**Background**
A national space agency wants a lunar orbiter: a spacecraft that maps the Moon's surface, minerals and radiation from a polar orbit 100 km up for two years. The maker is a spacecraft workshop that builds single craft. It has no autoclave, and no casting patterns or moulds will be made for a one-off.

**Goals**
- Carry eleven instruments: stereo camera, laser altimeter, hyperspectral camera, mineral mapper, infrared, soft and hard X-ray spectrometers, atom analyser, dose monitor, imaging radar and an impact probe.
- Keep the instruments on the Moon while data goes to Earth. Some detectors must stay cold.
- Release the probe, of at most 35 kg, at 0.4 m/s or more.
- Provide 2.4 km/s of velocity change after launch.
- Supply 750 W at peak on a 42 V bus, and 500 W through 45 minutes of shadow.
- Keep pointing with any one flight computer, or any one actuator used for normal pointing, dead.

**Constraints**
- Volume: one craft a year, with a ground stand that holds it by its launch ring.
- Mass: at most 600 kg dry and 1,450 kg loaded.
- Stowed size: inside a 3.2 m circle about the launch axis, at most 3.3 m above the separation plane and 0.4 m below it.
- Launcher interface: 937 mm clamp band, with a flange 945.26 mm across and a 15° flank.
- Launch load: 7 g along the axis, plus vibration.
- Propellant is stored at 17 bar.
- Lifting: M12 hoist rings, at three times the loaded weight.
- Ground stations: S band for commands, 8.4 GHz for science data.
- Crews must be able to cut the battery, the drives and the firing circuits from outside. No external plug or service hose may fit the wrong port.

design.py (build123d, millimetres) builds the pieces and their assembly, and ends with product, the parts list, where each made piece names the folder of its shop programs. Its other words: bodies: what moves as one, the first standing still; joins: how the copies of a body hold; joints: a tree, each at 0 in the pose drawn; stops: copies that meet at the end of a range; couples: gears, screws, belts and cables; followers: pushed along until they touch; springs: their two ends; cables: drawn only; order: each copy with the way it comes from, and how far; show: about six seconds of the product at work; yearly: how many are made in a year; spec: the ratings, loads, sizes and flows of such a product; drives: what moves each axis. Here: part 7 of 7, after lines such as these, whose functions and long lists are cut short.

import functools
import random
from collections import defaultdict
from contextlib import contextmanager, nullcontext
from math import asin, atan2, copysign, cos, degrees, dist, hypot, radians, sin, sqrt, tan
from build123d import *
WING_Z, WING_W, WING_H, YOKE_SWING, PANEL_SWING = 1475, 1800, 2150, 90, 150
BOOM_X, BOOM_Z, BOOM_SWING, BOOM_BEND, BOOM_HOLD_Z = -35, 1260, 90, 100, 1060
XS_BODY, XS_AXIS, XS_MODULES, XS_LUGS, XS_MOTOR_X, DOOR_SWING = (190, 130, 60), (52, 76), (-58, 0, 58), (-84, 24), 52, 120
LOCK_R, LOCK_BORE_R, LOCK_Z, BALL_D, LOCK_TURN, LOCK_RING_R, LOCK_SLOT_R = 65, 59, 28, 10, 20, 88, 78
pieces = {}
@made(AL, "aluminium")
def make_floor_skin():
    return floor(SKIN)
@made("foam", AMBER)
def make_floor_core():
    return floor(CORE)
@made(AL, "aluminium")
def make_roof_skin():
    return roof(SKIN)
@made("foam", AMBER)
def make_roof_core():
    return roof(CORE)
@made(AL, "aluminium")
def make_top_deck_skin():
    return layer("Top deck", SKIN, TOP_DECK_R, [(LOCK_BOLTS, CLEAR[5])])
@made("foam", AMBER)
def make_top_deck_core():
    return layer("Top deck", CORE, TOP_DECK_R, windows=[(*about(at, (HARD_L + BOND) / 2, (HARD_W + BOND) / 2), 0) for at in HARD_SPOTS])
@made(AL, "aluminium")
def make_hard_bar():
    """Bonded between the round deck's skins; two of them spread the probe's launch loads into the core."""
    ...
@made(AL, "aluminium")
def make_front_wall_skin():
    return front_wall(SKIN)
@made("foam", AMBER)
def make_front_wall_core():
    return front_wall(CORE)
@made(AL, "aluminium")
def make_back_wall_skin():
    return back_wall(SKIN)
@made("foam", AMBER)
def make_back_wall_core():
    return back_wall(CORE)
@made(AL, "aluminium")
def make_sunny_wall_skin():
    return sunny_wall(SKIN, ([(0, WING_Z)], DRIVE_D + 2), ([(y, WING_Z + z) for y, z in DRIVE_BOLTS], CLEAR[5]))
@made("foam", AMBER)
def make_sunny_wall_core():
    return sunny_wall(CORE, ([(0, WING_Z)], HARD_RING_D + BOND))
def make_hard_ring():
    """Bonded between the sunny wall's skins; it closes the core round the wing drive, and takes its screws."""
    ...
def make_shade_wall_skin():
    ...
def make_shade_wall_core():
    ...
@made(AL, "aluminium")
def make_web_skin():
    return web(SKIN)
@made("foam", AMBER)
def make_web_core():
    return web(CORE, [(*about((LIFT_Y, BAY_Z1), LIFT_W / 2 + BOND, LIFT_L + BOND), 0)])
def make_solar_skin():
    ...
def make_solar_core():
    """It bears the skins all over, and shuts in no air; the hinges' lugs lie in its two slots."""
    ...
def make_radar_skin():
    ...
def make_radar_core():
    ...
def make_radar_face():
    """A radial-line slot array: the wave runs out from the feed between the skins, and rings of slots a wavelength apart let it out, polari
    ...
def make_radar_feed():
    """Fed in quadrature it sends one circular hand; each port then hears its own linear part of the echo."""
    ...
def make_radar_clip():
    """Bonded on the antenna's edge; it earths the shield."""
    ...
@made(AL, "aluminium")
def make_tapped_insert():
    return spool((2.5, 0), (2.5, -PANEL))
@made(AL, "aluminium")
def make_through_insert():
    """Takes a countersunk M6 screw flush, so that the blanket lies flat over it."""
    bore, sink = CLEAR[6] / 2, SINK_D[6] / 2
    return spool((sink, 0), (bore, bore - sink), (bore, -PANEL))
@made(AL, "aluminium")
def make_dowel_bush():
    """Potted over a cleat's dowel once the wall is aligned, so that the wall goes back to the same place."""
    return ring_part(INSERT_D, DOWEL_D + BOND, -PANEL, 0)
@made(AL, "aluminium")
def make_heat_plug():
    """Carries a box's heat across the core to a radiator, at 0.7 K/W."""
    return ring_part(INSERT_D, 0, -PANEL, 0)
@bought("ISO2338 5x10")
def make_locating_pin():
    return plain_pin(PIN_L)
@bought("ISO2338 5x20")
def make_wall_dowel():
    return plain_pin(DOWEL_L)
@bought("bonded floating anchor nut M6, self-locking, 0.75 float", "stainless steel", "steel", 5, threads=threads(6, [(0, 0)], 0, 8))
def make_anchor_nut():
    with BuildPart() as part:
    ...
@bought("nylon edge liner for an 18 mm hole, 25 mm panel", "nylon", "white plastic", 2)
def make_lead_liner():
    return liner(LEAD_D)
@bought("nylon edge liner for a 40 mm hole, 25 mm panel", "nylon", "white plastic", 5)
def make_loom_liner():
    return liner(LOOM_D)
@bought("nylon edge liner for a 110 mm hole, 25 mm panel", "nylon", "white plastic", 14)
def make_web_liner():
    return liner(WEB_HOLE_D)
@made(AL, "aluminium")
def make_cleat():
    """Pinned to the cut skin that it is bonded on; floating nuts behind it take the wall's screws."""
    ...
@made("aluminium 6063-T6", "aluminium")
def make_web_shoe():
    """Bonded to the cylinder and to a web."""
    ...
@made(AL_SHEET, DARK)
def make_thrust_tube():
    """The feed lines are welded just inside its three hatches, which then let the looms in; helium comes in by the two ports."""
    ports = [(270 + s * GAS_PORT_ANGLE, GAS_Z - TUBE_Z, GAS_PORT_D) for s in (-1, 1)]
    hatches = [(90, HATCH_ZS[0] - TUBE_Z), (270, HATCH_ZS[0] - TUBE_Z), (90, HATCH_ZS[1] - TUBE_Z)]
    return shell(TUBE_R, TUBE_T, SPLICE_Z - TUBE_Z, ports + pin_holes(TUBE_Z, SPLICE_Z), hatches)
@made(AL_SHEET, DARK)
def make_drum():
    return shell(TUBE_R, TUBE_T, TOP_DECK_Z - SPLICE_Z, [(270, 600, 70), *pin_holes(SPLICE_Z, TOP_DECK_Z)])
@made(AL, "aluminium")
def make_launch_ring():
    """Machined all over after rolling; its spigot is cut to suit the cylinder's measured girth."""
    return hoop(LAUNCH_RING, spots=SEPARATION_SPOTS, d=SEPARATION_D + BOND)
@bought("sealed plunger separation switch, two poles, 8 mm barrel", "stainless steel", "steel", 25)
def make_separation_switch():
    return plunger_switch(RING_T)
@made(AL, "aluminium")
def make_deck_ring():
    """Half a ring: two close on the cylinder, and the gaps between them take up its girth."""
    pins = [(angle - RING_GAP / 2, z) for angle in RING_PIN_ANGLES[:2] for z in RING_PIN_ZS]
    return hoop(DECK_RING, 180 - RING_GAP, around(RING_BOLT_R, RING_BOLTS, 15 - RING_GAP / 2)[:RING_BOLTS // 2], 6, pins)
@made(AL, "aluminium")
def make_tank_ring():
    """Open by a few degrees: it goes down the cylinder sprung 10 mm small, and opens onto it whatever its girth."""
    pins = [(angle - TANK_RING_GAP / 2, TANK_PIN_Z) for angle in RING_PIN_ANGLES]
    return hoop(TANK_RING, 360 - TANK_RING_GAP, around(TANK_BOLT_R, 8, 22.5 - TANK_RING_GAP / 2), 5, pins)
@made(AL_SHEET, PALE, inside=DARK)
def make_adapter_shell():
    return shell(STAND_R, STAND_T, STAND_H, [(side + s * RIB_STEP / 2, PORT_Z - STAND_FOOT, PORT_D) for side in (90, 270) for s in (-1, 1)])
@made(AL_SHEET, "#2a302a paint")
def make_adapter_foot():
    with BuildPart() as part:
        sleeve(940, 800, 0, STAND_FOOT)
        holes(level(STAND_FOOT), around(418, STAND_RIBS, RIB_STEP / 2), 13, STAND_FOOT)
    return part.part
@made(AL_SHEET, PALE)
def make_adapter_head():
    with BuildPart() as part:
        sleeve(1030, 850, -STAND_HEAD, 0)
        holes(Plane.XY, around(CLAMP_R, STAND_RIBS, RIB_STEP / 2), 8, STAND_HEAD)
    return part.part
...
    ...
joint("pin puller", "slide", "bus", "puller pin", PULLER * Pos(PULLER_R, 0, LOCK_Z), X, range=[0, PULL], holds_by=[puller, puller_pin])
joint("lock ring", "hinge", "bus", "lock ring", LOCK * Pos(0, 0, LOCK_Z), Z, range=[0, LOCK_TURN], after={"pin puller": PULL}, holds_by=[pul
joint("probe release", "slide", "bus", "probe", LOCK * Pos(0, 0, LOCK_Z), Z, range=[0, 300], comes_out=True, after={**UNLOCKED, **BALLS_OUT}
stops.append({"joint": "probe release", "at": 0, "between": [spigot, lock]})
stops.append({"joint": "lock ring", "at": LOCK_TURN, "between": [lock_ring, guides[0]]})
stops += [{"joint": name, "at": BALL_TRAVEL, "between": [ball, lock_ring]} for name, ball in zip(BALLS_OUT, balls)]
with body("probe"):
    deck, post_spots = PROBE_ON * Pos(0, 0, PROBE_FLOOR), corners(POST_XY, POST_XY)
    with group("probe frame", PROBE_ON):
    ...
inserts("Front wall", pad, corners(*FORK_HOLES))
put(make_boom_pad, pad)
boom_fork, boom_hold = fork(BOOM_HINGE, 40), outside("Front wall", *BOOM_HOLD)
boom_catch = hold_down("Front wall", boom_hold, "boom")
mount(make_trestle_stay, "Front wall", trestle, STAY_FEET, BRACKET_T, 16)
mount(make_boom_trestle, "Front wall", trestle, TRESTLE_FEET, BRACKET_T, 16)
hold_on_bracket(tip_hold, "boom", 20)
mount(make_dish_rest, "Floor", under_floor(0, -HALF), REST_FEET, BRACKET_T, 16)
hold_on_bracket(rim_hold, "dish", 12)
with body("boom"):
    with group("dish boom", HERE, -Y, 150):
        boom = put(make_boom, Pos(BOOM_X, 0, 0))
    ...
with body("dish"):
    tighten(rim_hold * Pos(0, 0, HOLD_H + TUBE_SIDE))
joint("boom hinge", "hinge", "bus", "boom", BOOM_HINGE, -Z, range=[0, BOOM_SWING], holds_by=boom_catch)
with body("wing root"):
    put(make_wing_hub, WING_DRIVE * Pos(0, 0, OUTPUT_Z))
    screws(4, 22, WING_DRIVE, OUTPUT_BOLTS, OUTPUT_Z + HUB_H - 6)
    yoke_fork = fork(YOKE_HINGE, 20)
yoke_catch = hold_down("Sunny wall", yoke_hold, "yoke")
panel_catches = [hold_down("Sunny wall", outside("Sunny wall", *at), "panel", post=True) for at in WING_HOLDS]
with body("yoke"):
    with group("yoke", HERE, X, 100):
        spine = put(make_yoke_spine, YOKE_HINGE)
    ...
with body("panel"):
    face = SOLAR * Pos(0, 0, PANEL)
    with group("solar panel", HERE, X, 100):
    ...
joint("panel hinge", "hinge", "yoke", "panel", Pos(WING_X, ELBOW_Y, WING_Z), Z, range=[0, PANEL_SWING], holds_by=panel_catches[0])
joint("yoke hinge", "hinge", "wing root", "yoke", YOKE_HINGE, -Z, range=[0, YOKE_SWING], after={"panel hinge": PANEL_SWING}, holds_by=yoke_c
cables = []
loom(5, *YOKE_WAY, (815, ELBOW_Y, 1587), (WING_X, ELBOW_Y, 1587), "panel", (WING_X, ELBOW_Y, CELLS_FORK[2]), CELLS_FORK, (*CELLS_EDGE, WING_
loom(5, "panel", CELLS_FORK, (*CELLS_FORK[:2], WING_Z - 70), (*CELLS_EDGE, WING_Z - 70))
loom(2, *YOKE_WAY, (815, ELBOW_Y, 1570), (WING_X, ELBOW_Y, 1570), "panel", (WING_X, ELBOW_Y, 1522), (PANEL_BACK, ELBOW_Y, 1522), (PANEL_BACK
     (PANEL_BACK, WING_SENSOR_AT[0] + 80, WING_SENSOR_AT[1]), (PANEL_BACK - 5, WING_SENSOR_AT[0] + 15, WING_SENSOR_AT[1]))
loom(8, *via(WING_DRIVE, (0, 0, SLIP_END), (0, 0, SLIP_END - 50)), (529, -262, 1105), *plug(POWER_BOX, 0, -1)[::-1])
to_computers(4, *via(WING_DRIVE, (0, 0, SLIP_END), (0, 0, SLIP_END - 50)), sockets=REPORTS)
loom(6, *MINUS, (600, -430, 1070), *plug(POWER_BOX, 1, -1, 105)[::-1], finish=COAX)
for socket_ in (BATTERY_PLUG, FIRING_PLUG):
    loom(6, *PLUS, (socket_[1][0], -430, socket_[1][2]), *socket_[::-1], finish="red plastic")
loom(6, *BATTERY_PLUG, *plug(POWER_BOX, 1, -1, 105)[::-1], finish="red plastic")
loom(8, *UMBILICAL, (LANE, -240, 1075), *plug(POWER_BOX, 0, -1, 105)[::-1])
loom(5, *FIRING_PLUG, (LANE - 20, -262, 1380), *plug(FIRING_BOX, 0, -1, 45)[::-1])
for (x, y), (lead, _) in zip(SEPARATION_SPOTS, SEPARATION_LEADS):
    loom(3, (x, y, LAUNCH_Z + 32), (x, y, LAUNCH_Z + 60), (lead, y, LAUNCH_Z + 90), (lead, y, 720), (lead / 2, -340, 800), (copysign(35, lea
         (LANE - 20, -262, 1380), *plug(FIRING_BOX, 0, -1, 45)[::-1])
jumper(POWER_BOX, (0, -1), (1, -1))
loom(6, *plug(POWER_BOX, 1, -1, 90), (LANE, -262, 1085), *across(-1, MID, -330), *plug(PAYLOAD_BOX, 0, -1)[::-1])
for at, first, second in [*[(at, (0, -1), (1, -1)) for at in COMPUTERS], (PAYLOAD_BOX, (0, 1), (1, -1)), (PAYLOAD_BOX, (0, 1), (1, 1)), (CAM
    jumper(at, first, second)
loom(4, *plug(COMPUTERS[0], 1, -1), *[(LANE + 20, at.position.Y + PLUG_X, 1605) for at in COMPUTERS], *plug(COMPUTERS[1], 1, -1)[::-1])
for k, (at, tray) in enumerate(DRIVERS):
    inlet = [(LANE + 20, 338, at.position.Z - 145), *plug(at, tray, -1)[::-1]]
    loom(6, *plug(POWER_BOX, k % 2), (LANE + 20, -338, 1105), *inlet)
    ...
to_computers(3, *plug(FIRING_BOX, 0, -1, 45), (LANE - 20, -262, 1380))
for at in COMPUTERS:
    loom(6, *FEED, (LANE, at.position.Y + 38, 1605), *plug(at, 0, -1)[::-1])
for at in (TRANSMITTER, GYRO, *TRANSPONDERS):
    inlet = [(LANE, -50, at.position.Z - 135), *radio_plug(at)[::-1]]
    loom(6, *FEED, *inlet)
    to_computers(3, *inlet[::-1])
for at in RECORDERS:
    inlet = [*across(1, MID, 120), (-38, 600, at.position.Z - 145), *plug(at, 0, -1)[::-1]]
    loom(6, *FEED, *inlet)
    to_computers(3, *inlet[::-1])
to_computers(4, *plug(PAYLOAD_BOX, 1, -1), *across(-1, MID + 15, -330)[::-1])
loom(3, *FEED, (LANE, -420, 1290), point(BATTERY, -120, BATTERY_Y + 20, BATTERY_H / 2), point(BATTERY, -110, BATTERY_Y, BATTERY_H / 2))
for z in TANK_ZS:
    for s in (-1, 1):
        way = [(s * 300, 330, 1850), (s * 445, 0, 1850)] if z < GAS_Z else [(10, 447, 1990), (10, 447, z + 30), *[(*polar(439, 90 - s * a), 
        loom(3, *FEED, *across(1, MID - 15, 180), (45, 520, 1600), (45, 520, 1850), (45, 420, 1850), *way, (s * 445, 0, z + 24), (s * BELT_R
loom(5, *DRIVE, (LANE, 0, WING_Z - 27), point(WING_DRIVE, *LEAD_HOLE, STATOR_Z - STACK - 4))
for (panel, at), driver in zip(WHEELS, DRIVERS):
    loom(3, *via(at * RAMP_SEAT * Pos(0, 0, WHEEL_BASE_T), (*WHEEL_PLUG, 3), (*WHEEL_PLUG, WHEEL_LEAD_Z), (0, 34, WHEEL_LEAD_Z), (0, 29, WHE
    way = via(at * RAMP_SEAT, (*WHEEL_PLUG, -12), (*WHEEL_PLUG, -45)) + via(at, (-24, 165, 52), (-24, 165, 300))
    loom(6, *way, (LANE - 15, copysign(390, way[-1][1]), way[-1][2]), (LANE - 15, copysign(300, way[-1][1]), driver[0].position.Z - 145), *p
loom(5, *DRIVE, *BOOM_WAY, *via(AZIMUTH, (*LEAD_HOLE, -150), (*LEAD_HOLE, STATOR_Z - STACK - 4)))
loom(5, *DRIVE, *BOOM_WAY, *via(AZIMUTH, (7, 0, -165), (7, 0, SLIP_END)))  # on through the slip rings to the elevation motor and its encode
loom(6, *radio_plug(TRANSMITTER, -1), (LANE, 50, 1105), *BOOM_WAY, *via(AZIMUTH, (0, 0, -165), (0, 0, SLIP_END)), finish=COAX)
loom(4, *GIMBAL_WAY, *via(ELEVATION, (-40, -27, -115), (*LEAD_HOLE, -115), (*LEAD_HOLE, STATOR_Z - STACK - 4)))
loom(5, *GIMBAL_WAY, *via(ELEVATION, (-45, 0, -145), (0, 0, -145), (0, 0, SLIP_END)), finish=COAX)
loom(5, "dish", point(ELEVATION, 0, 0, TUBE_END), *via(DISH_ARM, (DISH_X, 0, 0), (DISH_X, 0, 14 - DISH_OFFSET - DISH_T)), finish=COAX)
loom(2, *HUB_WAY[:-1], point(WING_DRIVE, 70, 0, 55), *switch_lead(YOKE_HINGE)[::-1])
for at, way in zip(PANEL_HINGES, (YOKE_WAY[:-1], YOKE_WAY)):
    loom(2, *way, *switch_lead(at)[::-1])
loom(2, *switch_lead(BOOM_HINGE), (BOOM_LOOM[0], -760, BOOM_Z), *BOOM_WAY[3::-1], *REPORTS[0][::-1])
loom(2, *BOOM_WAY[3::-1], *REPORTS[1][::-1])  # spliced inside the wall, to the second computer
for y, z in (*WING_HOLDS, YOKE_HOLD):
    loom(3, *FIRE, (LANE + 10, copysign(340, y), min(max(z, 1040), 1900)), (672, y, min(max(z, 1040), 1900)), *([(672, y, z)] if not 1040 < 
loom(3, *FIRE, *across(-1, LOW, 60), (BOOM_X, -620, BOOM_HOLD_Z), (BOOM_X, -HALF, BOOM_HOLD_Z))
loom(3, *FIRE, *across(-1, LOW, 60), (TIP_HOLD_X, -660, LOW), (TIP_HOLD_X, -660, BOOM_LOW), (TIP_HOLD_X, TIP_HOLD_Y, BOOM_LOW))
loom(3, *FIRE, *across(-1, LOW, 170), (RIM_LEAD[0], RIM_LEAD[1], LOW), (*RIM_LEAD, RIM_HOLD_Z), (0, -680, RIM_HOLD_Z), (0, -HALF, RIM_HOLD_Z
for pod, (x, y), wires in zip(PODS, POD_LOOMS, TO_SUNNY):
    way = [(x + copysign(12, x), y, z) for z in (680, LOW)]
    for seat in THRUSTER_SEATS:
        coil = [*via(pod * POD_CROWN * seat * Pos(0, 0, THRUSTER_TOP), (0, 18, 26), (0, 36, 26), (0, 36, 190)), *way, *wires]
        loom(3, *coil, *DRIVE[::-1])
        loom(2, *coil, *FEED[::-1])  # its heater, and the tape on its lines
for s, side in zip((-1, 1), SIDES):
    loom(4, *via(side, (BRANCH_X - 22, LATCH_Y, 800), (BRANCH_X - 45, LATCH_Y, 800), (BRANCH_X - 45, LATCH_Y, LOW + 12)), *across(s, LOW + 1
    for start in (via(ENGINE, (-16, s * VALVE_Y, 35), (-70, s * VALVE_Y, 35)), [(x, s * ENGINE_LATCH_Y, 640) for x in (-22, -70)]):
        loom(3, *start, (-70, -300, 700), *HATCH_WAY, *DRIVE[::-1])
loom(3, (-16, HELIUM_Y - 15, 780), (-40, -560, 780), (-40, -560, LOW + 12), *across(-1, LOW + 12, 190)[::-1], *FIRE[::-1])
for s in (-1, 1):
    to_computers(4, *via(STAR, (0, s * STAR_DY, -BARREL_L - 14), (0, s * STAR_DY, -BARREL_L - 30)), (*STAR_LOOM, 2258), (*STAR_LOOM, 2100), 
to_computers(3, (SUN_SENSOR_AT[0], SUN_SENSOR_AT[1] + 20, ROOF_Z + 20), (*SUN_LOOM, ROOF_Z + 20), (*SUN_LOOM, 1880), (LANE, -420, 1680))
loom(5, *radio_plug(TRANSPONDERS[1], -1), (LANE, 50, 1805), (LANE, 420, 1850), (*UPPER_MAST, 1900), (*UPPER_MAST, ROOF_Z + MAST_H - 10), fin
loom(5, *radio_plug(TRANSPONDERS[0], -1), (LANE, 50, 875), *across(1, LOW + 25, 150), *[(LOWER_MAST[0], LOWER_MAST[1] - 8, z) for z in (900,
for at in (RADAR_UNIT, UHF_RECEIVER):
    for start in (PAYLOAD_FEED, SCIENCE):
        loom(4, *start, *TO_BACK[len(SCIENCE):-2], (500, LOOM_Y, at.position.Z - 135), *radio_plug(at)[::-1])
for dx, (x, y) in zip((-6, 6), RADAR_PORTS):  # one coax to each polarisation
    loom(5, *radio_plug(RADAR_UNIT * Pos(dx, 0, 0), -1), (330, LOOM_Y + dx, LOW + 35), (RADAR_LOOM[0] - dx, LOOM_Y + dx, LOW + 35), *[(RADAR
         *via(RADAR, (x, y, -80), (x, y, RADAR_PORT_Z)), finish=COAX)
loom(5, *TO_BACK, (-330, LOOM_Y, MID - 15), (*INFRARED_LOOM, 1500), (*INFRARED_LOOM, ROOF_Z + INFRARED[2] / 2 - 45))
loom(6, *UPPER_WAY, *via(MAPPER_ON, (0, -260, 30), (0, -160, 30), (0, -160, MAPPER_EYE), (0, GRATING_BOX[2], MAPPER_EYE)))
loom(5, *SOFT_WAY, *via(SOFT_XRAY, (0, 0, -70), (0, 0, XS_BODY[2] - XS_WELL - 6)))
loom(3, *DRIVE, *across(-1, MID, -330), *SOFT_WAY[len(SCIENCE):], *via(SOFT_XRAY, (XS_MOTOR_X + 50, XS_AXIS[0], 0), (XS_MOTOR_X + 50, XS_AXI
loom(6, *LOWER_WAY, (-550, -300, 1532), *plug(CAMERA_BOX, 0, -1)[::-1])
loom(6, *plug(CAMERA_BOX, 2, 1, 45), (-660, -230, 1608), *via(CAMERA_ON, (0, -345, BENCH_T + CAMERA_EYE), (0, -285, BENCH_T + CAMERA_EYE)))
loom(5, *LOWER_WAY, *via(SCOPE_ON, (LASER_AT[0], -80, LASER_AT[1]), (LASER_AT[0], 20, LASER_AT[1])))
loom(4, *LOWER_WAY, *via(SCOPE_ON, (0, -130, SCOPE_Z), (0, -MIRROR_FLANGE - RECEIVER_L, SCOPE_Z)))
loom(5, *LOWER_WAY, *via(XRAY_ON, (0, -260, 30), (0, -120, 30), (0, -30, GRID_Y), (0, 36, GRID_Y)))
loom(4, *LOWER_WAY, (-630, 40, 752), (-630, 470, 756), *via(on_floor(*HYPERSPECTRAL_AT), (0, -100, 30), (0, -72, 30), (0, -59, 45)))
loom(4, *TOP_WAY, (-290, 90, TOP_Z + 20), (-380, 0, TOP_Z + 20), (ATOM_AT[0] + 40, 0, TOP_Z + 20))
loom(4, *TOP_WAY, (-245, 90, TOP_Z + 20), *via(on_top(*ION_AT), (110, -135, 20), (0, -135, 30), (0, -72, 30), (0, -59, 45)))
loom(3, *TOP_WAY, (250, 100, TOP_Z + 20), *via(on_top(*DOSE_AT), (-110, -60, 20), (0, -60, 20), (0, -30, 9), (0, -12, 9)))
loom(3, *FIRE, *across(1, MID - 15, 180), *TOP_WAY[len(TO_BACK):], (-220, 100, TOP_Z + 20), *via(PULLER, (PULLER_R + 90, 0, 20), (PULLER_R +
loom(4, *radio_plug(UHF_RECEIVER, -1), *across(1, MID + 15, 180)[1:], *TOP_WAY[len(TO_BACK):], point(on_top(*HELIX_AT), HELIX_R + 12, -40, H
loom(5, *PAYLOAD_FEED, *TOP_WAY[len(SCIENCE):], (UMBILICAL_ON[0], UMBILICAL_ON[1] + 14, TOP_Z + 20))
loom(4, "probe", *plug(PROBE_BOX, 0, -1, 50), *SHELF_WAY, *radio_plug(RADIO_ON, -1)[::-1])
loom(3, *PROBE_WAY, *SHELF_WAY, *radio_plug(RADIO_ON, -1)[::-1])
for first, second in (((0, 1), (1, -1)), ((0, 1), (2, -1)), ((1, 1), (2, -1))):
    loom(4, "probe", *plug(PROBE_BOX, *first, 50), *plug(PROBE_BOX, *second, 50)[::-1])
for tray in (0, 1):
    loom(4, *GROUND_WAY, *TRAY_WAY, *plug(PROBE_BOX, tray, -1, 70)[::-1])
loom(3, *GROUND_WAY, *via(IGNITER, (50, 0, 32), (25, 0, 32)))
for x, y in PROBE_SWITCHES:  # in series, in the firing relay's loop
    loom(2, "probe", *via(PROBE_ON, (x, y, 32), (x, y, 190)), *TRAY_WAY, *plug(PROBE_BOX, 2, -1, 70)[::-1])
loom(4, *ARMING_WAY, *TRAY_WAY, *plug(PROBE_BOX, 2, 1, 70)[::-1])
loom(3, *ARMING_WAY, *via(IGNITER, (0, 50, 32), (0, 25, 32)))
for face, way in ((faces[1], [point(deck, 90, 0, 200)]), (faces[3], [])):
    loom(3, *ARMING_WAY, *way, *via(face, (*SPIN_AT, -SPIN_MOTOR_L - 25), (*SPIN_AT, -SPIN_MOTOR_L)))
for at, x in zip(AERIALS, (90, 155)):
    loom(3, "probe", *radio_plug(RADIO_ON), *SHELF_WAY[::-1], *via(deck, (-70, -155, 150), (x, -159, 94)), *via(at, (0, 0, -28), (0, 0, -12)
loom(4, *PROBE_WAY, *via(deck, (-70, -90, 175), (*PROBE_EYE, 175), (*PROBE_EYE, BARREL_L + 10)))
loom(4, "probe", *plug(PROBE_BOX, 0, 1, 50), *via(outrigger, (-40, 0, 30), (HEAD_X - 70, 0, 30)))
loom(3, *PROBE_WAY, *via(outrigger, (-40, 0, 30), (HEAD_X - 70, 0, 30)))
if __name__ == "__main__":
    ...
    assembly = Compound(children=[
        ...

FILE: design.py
        *[at * make_hard_ring() for at in places["Hard ring"]],  # Hard ring
        *[at * make_screw(5, 70) for at in places["Screw M5x70"]],  # Screw M5x70
        *[at * make_transmitter() for at in places["Transmitter"]],  # Transmitter
        *[at * make_gyro_package() for at in places["Gyro package"]],  # Gyro package
        *[at * make_transponder() for at in places["Transponder"]],  # Transponder
        *[at * make_wall_radiator() for at in places["Wall radiator"]],  # Wall radiator
        *[at * make_power_board() for at in places["Power board"]],  # Power board
        *[at * make_firing_board() for at in places["Firing board"]],  # Firing board
        *[at * make_driver_board() for at in places["Driver board"]],  # Driver board
        *[at * make_drive_housing() for at in places["Drive housing"]],  # Drive housing
        *[at * make_reducer_housing() for at in places["Reducer housing"]],  # Reducer housing
        *[at * make_reducer_output() for at in places["Reducer output"]],  # Reducer output
        *[at * make_reducer_input() for at in places["Reducer input"]],  # Reducer input
        *[at * make_stepper_stator() for at in places["Stepper stator"]],  # Stepper stator
        *[at * make_rotor_hub() for at in places["Rotor hub"]],  # Rotor hub
        *[at * make_screw(3, 8) for at in places["Screw M3x8"]],  # Screw M3x8
        *[at * make_stepper_rotor() for at in places["Stepper rotor"]],  # Stepper rotor
        *[at * make_cable_tube() for at in places["Cable tube"]],  # Cable tube
        *[at * make_encoder_ring() for at in places["Encoder ring"]],  # Encoder ring
        *[at * make_drive_cover() for at in places["Drive cover"]],  # Drive cover
        *[at * make_encoder_reader() for at in places["Encoder reader"]],  # Encoder reader
        *[at * make_lead_bush() for at in places["Lead bush"]],  # Lead bush
        *[at * make_screw(3, 12) for at in places["Screw M3x12"]],  # Screw M3x12
        *[at * make_slip_ring_stator() for at in places["Slip ring stator"]],  # Slip ring stator
        *[at * make_slip_ring_rotor() for at in places["Slip ring rotor"]],  # Slip ring rotor
        *[at * make_shade_wall_skin() for at in places["Shade wall skin"]],  # Shade wall skin

        *[at * make_shade_wall_core() for at in places["Shade wall core"]],  # Shade wall core
        *[at * make_telescope_tube() for at in places["Telescope tube"]],  # Telescope tube
        *[at * make_telescope_mirror() for at in places["Telescope mirror"]],  # Telescope mirror
        *[at * make_laser_receiver() for at in places["Laser receiver"]],  # Laser receiver
        *[at * make_screw(4, 12) for at in places["Screw M4x12"]],  # Screw M4x12
        *[at * make_telescope_spider() for at in places["Telescope spider"]],  # Telescope spider
        *[at * make_secondary_mirror() for at in places["Secondary mirror"]],  # Secondary mirror
        *[at * make_telescope_cradle() for at in places["Telescope cradle"]],  # Telescope cradle
        *[at * make_laser() for at in places["Laser"]],  # Laser
        *[at * make_screw(5, 100) for at in places["Screw M5x100"]],  # Screw M5x100
        *[at * make_mapper_case() for at in places["Mapper case"]],  # Mapper case
        *[at * make_mapper_front() for at in places["Mapper front"]],  # Mapper front
        *[at * make_mapper_back() for at in places["Mapper back"]],  # Mapper back
        *[at * make_mapper_telescope() for at in places["Mapper telescope"]],  # Mapper telescope
        *[at * make_lens_hood() for at in places["Lens hood"]],  # Lens hood
        *[at * make_screw(4, 14) for at in places["Screw M4x14"]],  # Screw M4x14
        *[at * make_mapper_spectrograph() for at in places["Mapper spectrograph"]],  # Mapper spectrograph
        *[at * make_cold_rod() for at in places["Cold rod"]],  # Cold rod
        *[at * make_cooler_blanket() for at in places["Cooler blanket"]],  # Cooler blanket
        *[at * make_cooler_post() for at in places["Cooler post"]],  # Cooler post
        *[at * make_screw(5, 10) for at in places["Screw M5x10"]],  # Screw M5x10
        *[at * make_cooler_case() for at in places["Cooler case"]],  # Cooler case
        *[at * make_cooler_end() for at in places["Cooler end"]],  # Cooler end
        *[at * make_camera_bench() for at in places["Camera bench"]],  # Camera bench
        *[at * make_mirror_post() for at in places["Mirror post"]],  # Mirror post
        *[at * make_fold_mirror() for at in places["Fold mirror"]],  # Fold mirror
        *[at * make_camera_case() for at in places["Camera case"]],  # Camera case
        *[at * make_camera_front() for at in places["Camera front"]],  # Camera front
        *[at * make_camera_back() for at in places["Camera back"]],  # Camera back
        *[at * make_camera_barrel() for at in places["Camera barrel"]],  # Camera barrel
        *[at * make_lens() for at in places["Lens"]],  # Lens
        *[at * make_camera_detector() for at in places["Camera detector"]],  # Camera detector
        *[at * make_screw(4, 10) for at in places["Screw M4x10"]],  # Screw M4x10
        *[at * make_hard_xray_case() for at in places["Hard xray case"]],  # Hard xray case
        *[at * make_hard_xray_front() for at in places["Hard xray front"]],  # Hard xray front
        *[at * make_hard_xray_back() for at in places["Hard xray back"]],  # Hard xray back
        *[at * make_hard_xray_collimator() for at in places["Hard xray collimator"]],  # Hard xray collimator
        *[at * make_hard_xray_detector() for at in places["Hard xray detector"]],  # Hard xray detector
        *[at * make_screw(4, 60) for at in places["Screw M4x60"]],  # Screw M4x60
        *[at * make_radiator_pedestal() for at in places["Radiator pedestal"]],  # Radiator pedestal
        *[at * make_hard_xray_radiator() for at in places["Hard xray radiator"]],  # Hard xray radiator
        *[at * make_soft_xray_housing() for at in places["Soft xray housing"]],  # Soft xray housing
        *[at * make_soft_xray_collimator() for at in places["Soft xray collimator"]],  # Soft xray collimator
        *[at * make_soft_xray_detector() for at in places["Soft xray detector"]],  # Soft xray detector
        *[at * make_door_motor() for at in places["Door motor"]],  # Door motor
        *[at * make_door_motor_shaft() for at in places["Door motor shaft"]],  # Door motor shaft
        *[at * make_screw(2.5, 8) for at in places["Screw M2.5x8"]],  # Screw M2.5x8
        *[at * make_xray_door() for at in places["Xray door"]],  # Xray door
        *[at * make_door_shaft() for at in places["Door shaft"]],  # Door shaft
        *[at * make_set_screw() for at in places["Set screw"]],  # Set screw
        *[at * make_soft_xray_bracket() for at in places["Soft xray bracket"]],  # Soft xray bracket
        *[at * make_aperture_plate() for at in places["Aperture plate"]],  # Aperture plate
        *[at * make_aperture_gusset() for at in places["Aperture gusset"]],  # Aperture gusset
        *[at * make_aperture_sill() for at in places["Aperture sill"]],  # Aperture sill
        *[at * make_corner_blanket() for at in places["Corner blanket"]],  # Corner blanket
        *[at * make_aperture_blanket() for at in places["Aperture blanket"]],  # Aperture blanket
        *[at * make_small_case() for at in places["Small case"]],  # Small case
        *[at * make_small_front() for at in places["Small front"]],  # Small front
        *[at * make_small_back() for at in places["Small back"]],  # Small back
        *[at * make_lens_barrel() for at in places["Lens barrel"]],  # Lens barrel
        *[at * make_wedge_detector() for at in places["Wedge detector"]],  # Wedge detector
        *[at * make_instrument_blanket() for at in places["Instrument blanket"]],  # Instrument blanket
        *[at * make_cooler_shade() for at in places["Cooler shade"]],  # Cooler shade
        *[at * make_infrared_case() for at in places["Infrared case"]],  # Infrared case
        *[at * make_infrared_front() for at in places["Infrared front"]],  # Infrared front
        *[at * make_infrared_back() for at in places["Infrared back"]],  # Infrared back
        *[at * make_infrared_spectrograph() for at in places["Infrared spectrograph"]],  # Infrared spectrograph
        *[at * make_star_bracket() for at in places["Star bracket"]],  # Star bracket
        *[at * make_star_front_cheek() for at in places["Star front cheek"]],  # Star front cheek
        *[at * make_star_back_cheek() for at in places["Star back cheek"]],  # Star back cheek
        *[at * make_detector() for at in places["Detector"]],  # Detector
        *[at * make_star_baffle() for at in places["Star baffle"]],  # Star baffle
        *[at * make_star_face() for at in places["Star face"]],  # Star face
        *[at * make_star_blanket() for at in places["Star blanket"]],  # Star blanket
        *[at * make_sun_sensor() for at in places["Sun sensor"]],  # Sun sensor
        *[at * make_radar_wedge() for at in places["Radar wedge"]],  # Radar wedge
        *[at * make_back_blanket() for at in places["Back blanket"]],  # Back blanket
        *[at * make_wedge_blanket() for at in places["Wedge blanket"]],  # Wedge blanket
        *[at * make_radar_skin() for at in places["Radar skin"]],  # Radar skin
        *[at * make_radar_core() for at in places["Radar core"]],  # Radar core
        *[at * make_radar_face() for at in places["Radar face"]],  # Radar face
        *[at * make_radar_feed() for at in places["Radar feed"]],  # Radar feed
        *[at * make_radar_clip() for at in places["Radar clip"]],  # Radar clip
        *[at * make_radar_shield() for at in places["Radar shield"]],  # Radar shield
        *[at * make_front_blanket() for at in places["Front blanket"]],  # Front blanket
        *[at * make_sunny_blanket() for at in places["Sunny blanket"]],  # Sunny blanket
        *[at * make_atom_analyser() for at in places["Atom analyser"]],  # Atom analyser
        *[at * make_atom_detector() for at in places["Atom detector"]],  # Atom detector
        *[at * make_insulating_washer() for at in places["Insulating washer"]],  # Insulating washer
        *[at * make_atom_deflector() for at in places["Atom deflector"]],  # Atom deflector
        *[at * make_ion_analyser() for at in places["Ion analyser"]],  # Ion analyser
        *[at * make_dose_monitor() for at in places["Dose monitor"]],  # Dose monitor
        *[at * make_dose_detector() for at in places["Dose detector"]],  # Dose detector
        *[at * make_helix_base() for at in places["Helix base"]],  # Helix base
        *[at * make_helix_former() for at in places["Helix former"]],  # Helix former
        *[at * make_helix() for at in places["Helix"]],  # Helix
        *[at * make_lock_base() for at in places["Lock base"]],  # Lock base
        *[at * make_lock_body() for at in places["Lock body"]],  # Lock body
        *[at * make_screw(5, 25) for at in places["Screw M5x25"]],  # Screw M5x25
        *[at * make_umbilical_plug() for at in places["Umbilical plug"]],  # Umbilical plug
        *[at * make_probe_spigot() for at in places["Probe spigot"]],  # Probe spigot
        *[at * make_lock_ball() for at in places["Lock ball"]],  # Lock ball
        *[at * make_lock_ring() for at in places["Lock ring"]],  # Lock ring
        *[at * make_spring_pin() for at in places["Spring pin"]],  # Spring pin
        *[at * make_guide_screw() for at in places["Guide screw"]],  # Guide screw
        *[at * make_anchor_post() for at in places["Anchor post"]],  # Anchor post
        *[at * make_lock_spring() for at in places["Lock spring"]],  # Lock spring
        *[at * make_pin_puller() for at in places["Pin puller"]],  # Pin puller
        *[at * make_puller_pin() for at in places["Puller pin"]],  # Puller pin
        *[at * make_kick_spring() for at in places["Kick spring"]],  # Kick spring
        *[at * make_pusher() for at in places["Pusher"]],  # Pusher
        *[at * make_pusher_screw() for at in places["Pusher screw"]],  # Pusher screw
        *[at * make_probe_floor() for at in places["Probe floor"]],  # Probe floor
        *[at * make_umbilical_socket() for at in places["Umbilical socket"]],  # Umbilical socket
        *[at * make_probe_switch() for at in places["Probe switch"]],  # Probe switch
        *[at * make_balance_weight() for at in places["Balance weight"]],  # Balance weight
        *[at * make_probe_post() for at in places["Probe post"]],  # Probe post
        *[at * make_rocket_nozzle() for at in places["Rocket nozzle"]],  # Rocket nozzle
        *[at * make_throat_insert() for at in places["Throat insert"]],  # Throat insert
        *[at * make_rocket_case() for at in places["Rocket case"]],  # Rocket case
        *[at * make_igniter_boss() for at in places["Igniter boss"]],  # Igniter boss
        *[at * make_igniter() for at in places["Igniter"]],  # Igniter
        *[at * make_safe_arm_unit() for at in places["Safe arm unit"]],  # Safe arm unit
        *[at * make_probe_shelf() for at in places["Probe shelf"]],  # Probe shelf
        *[at * make_probe_radio() for at in places["Probe radio"]],  # Probe radio
        *[at * make_screw(5, 95) for at in places["Screw M5x95"]],  # Screw M5x95
        *[at * make_probe_side() for at in places["Probe side"]],  # Probe side
        *[at * make_countersunk_screw(4, 12) for at in places["Countersunk screw M4x12"]],  # Countersunk screw M4x12
        *[at * make_spin_motor() for at in places["Spin motor"]],  # Spin motor
        *[at * make_spin_motor_nut() for at in places["Spin motor nut"]],  # Spin motor nut
        *[at * make_arming_socket() for at in places["Arming socket"]],  # Arming socket
        *[at * make_shorting_plug() for at in places["Shorting plug"]],  # Shorting plug
        *[at * make_altimeter_antenna() for at in places["Altimeter antenna"]],  # Altimeter antenna
        *[at * make_telemetry_antenna() for at in places["Telemetry antenna"]],  # Telemetry antenna
        *[at * make_probe_lid() for at in places["Probe lid"]],  # Probe lid
        *[at * make_spectrometer_bracket() for at in places["Spectrometer bracket"]],  # Spectrometer bracket
        *[at * make_mass_analyser() for at in places["Mass analyser"]],  # Mass analyser
        *[at * make_screw(5, 8) for at in places["Screw M5x8"]],  # Screw M5x8
        *[at * make_probe_head_blanket() for at in places["Probe head blanket"]],  # Probe head blanket
        *[at * make_altimeter_blanket() for at in places["Altimeter blanket"]],  # Altimeter blanket
        *[at * make_telemetry_blanket() for at in places["Telemetry blanket"]],  # Telemetry blanket
        *[at * make_probe_blanket() for at in places["Probe blanket"]],  # Probe blanket
        *[at * make_probe_top_blanket() for at in places["Probe top blanket"]],  # Probe top blanket
        *[at * make_boom_pad() for at in places["Boom pad"]],  # Boom pad
        *[at * make_hinge_fork() for at in places["Hinge fork"]],  # Hinge fork
        *[at * make_latch_switch() for at in places["Latch switch"]],  # Latch switch
        *[at * make_switch_plunger() for at in places["Switch plunger"]],  # Switch plunger
        *[at * make_pawl_spring() for at in places["Pawl spring"]],  # Pawl spring
        *[at * make_latch_pawl() for at in places["Latch pawl"]],  # Latch pawl
        *[at * make_pawl_spacer() for at in places["Pawl spacer"]],  # Pawl spacer
        *[at * make_fork_pin() for at in places["Fork pin"]],  # Fork pin
        *[at * make_arm_stud() for at in places["Arm stud"]],  # Arm stud
        *[at * make_separation_nut() for at in places["Separation nut"]],  # Separation nut
        *[at * make_trestle_stay() for at in places["Trestle stay"]],  # Trestle stay
        *[at * make_boom_trestle() for at in places["Boom trestle"]],  # Boom trestle
        *[at * make_dish_rest() for at in places["Dish rest"]],  # Dish rest
        *[at * make_boom() for at in places["Boom"]],  # Boom
        *[at * make_boom_lug() for at in places["Boom lug"]],  # Boom lug
        *[at * make_crush_sleeve() for at in places["Crush sleeve"]],  # Crush sleeve
        *[at * make_root_lug() for at in places["Root lug"]],  # Root lug
        *[at * make_hinge_bush() for at in places["Hinge bush"]],  # Hinge bush
        *[at * make_spring_arbor() for at in places["Spring arbor"]],  # Spring arbor
        *[at * make_hinge_spring() for at in places["Hinge spring"]],  # Hinge spring
        *[at * make_spring_post() for at in places["Spring post"]],  # Spring post
        *[at * make_azimuth_seat() for at in places["Azimuth seat"]],  # Azimuth seat
        *[at * make_azimuth_bracket() for at in places["Azimuth bracket"]],  # Azimuth bracket
        *[at * make_dish_bracket() for at in places["Dish bracket"]],  # Dish bracket
        *[at * make_dish() for at in places["Dish"]],  # Dish
        *[at * make_dish_tab() for at in places["Dish tab"]],  # Dish tab
        *[at * make_feed() for at in places["Feed"]],  # Feed
        *[at * make_feed_launcher() for at in places["Feed launcher"]],  # Feed launcher
        *[at * make_feed_window() for at in places["Feed window"]],  # Feed window
        *[at * make_splash_plate() for at in places["Splash plate"]],  # Splash plate
        *[at * make_dish_blanket() for at in places["Dish blanket"]],  # Dish blanket
        *[at * make_hinge_pin() for at in places["Hinge pin"]],  # Hinge pin
        *[at * make_pin_clip() for at in places["Pin clip"]],  # Pin clip
        *[at * make_hold_down_washer() for at in places["Hold down washer"]],  # Hold down washer
        *[at * make_stud_nut() for at in places["Stud nut"]],  # Stud nut

        *[at * make_wing_hub() for at in places["Wing hub"]],  # Wing hub
        *[at * make_screw(4, 22) for at in places["Screw M4x22"]],  # Screw M4x22
        *[at * make_hold_down_post() for at in places["Hold down post"]],  # Hold down post
        *[at * make_panel_stud() for at in places["Panel stud"]],  # Panel stud
        *[at * make_yoke_spine() for at in places["Yoke spine"]],  # Yoke spine
        *[at * make_yoke_frame() for at in places["Yoke frame"]],  # Yoke frame
        *[at * make_solar_skin() for at in places["Solar skin"]],  # Solar skin
        *[at * make_solar_core() for at in places["Solar core"]],  # Solar core
        *[at * make_panel_lug() for at in places["Panel lug"]],  # Panel lug
        *[at * make_solar_cells() for at in places["Solar cells"]],  # Solar cells
        *[at * make_seam_ribbon() for at in places["Seam ribbon"]],  # Seam ribbon
        *[at * make_wing_sun_sensor() for at in places["Wing sun sensor"]],  # Wing sun sensor
        *[at * make_hold_down_plate() for at in places["Hold down plate"]],  # Hold down plate
    ])

WHEEL_SPIN = {f"wheel {k}": 1440 for k in range(1, 5)}
product = {
    "name": "Lunar orbiter",
    "yearly": 1,
    "pieces": pieces,
    "bodies": dict(bodies),
    "joins": joins,
    "joints": joints,
    "drives": drives,
    "couples": couples,
    "stops": stops,
    "followers": followers,
    "springs": springs,
    "cables": cables,
    "order": order,
    "show": [
        {"move": {"panel hinge": PANEL_SWING, "boom hinge": BOOM_SWING}, "seconds": 1.4},
        {"move": {"yoke hinge": YOKE_SWING, "X-ray door": DOOR_SWING, "azimuth": 90}, "seconds": 1.2},
        {"move": {"wing drive": 180, "elevation": 50, "pin puller": PULL, **WHEEL_SPIN}, "seconds": 1.8},
        {"move": {"lock ring": LOCK_TURN}, "seconds": 0.2},
        {"move": BALLS_OUT, "seconds": 0.1},
        {"move": {"probe release": 300, "wing drive": 300, "elevation": -60}, "seconds": 1.4},
    ],
    # 503 kg dry, and an estimated 28 kg of ground adapter
    "spec": {"grams": 531000, "volts": 42, "watts": 750, "loads": [{"in": "Tank dome-1", "bar": 17}]},
}
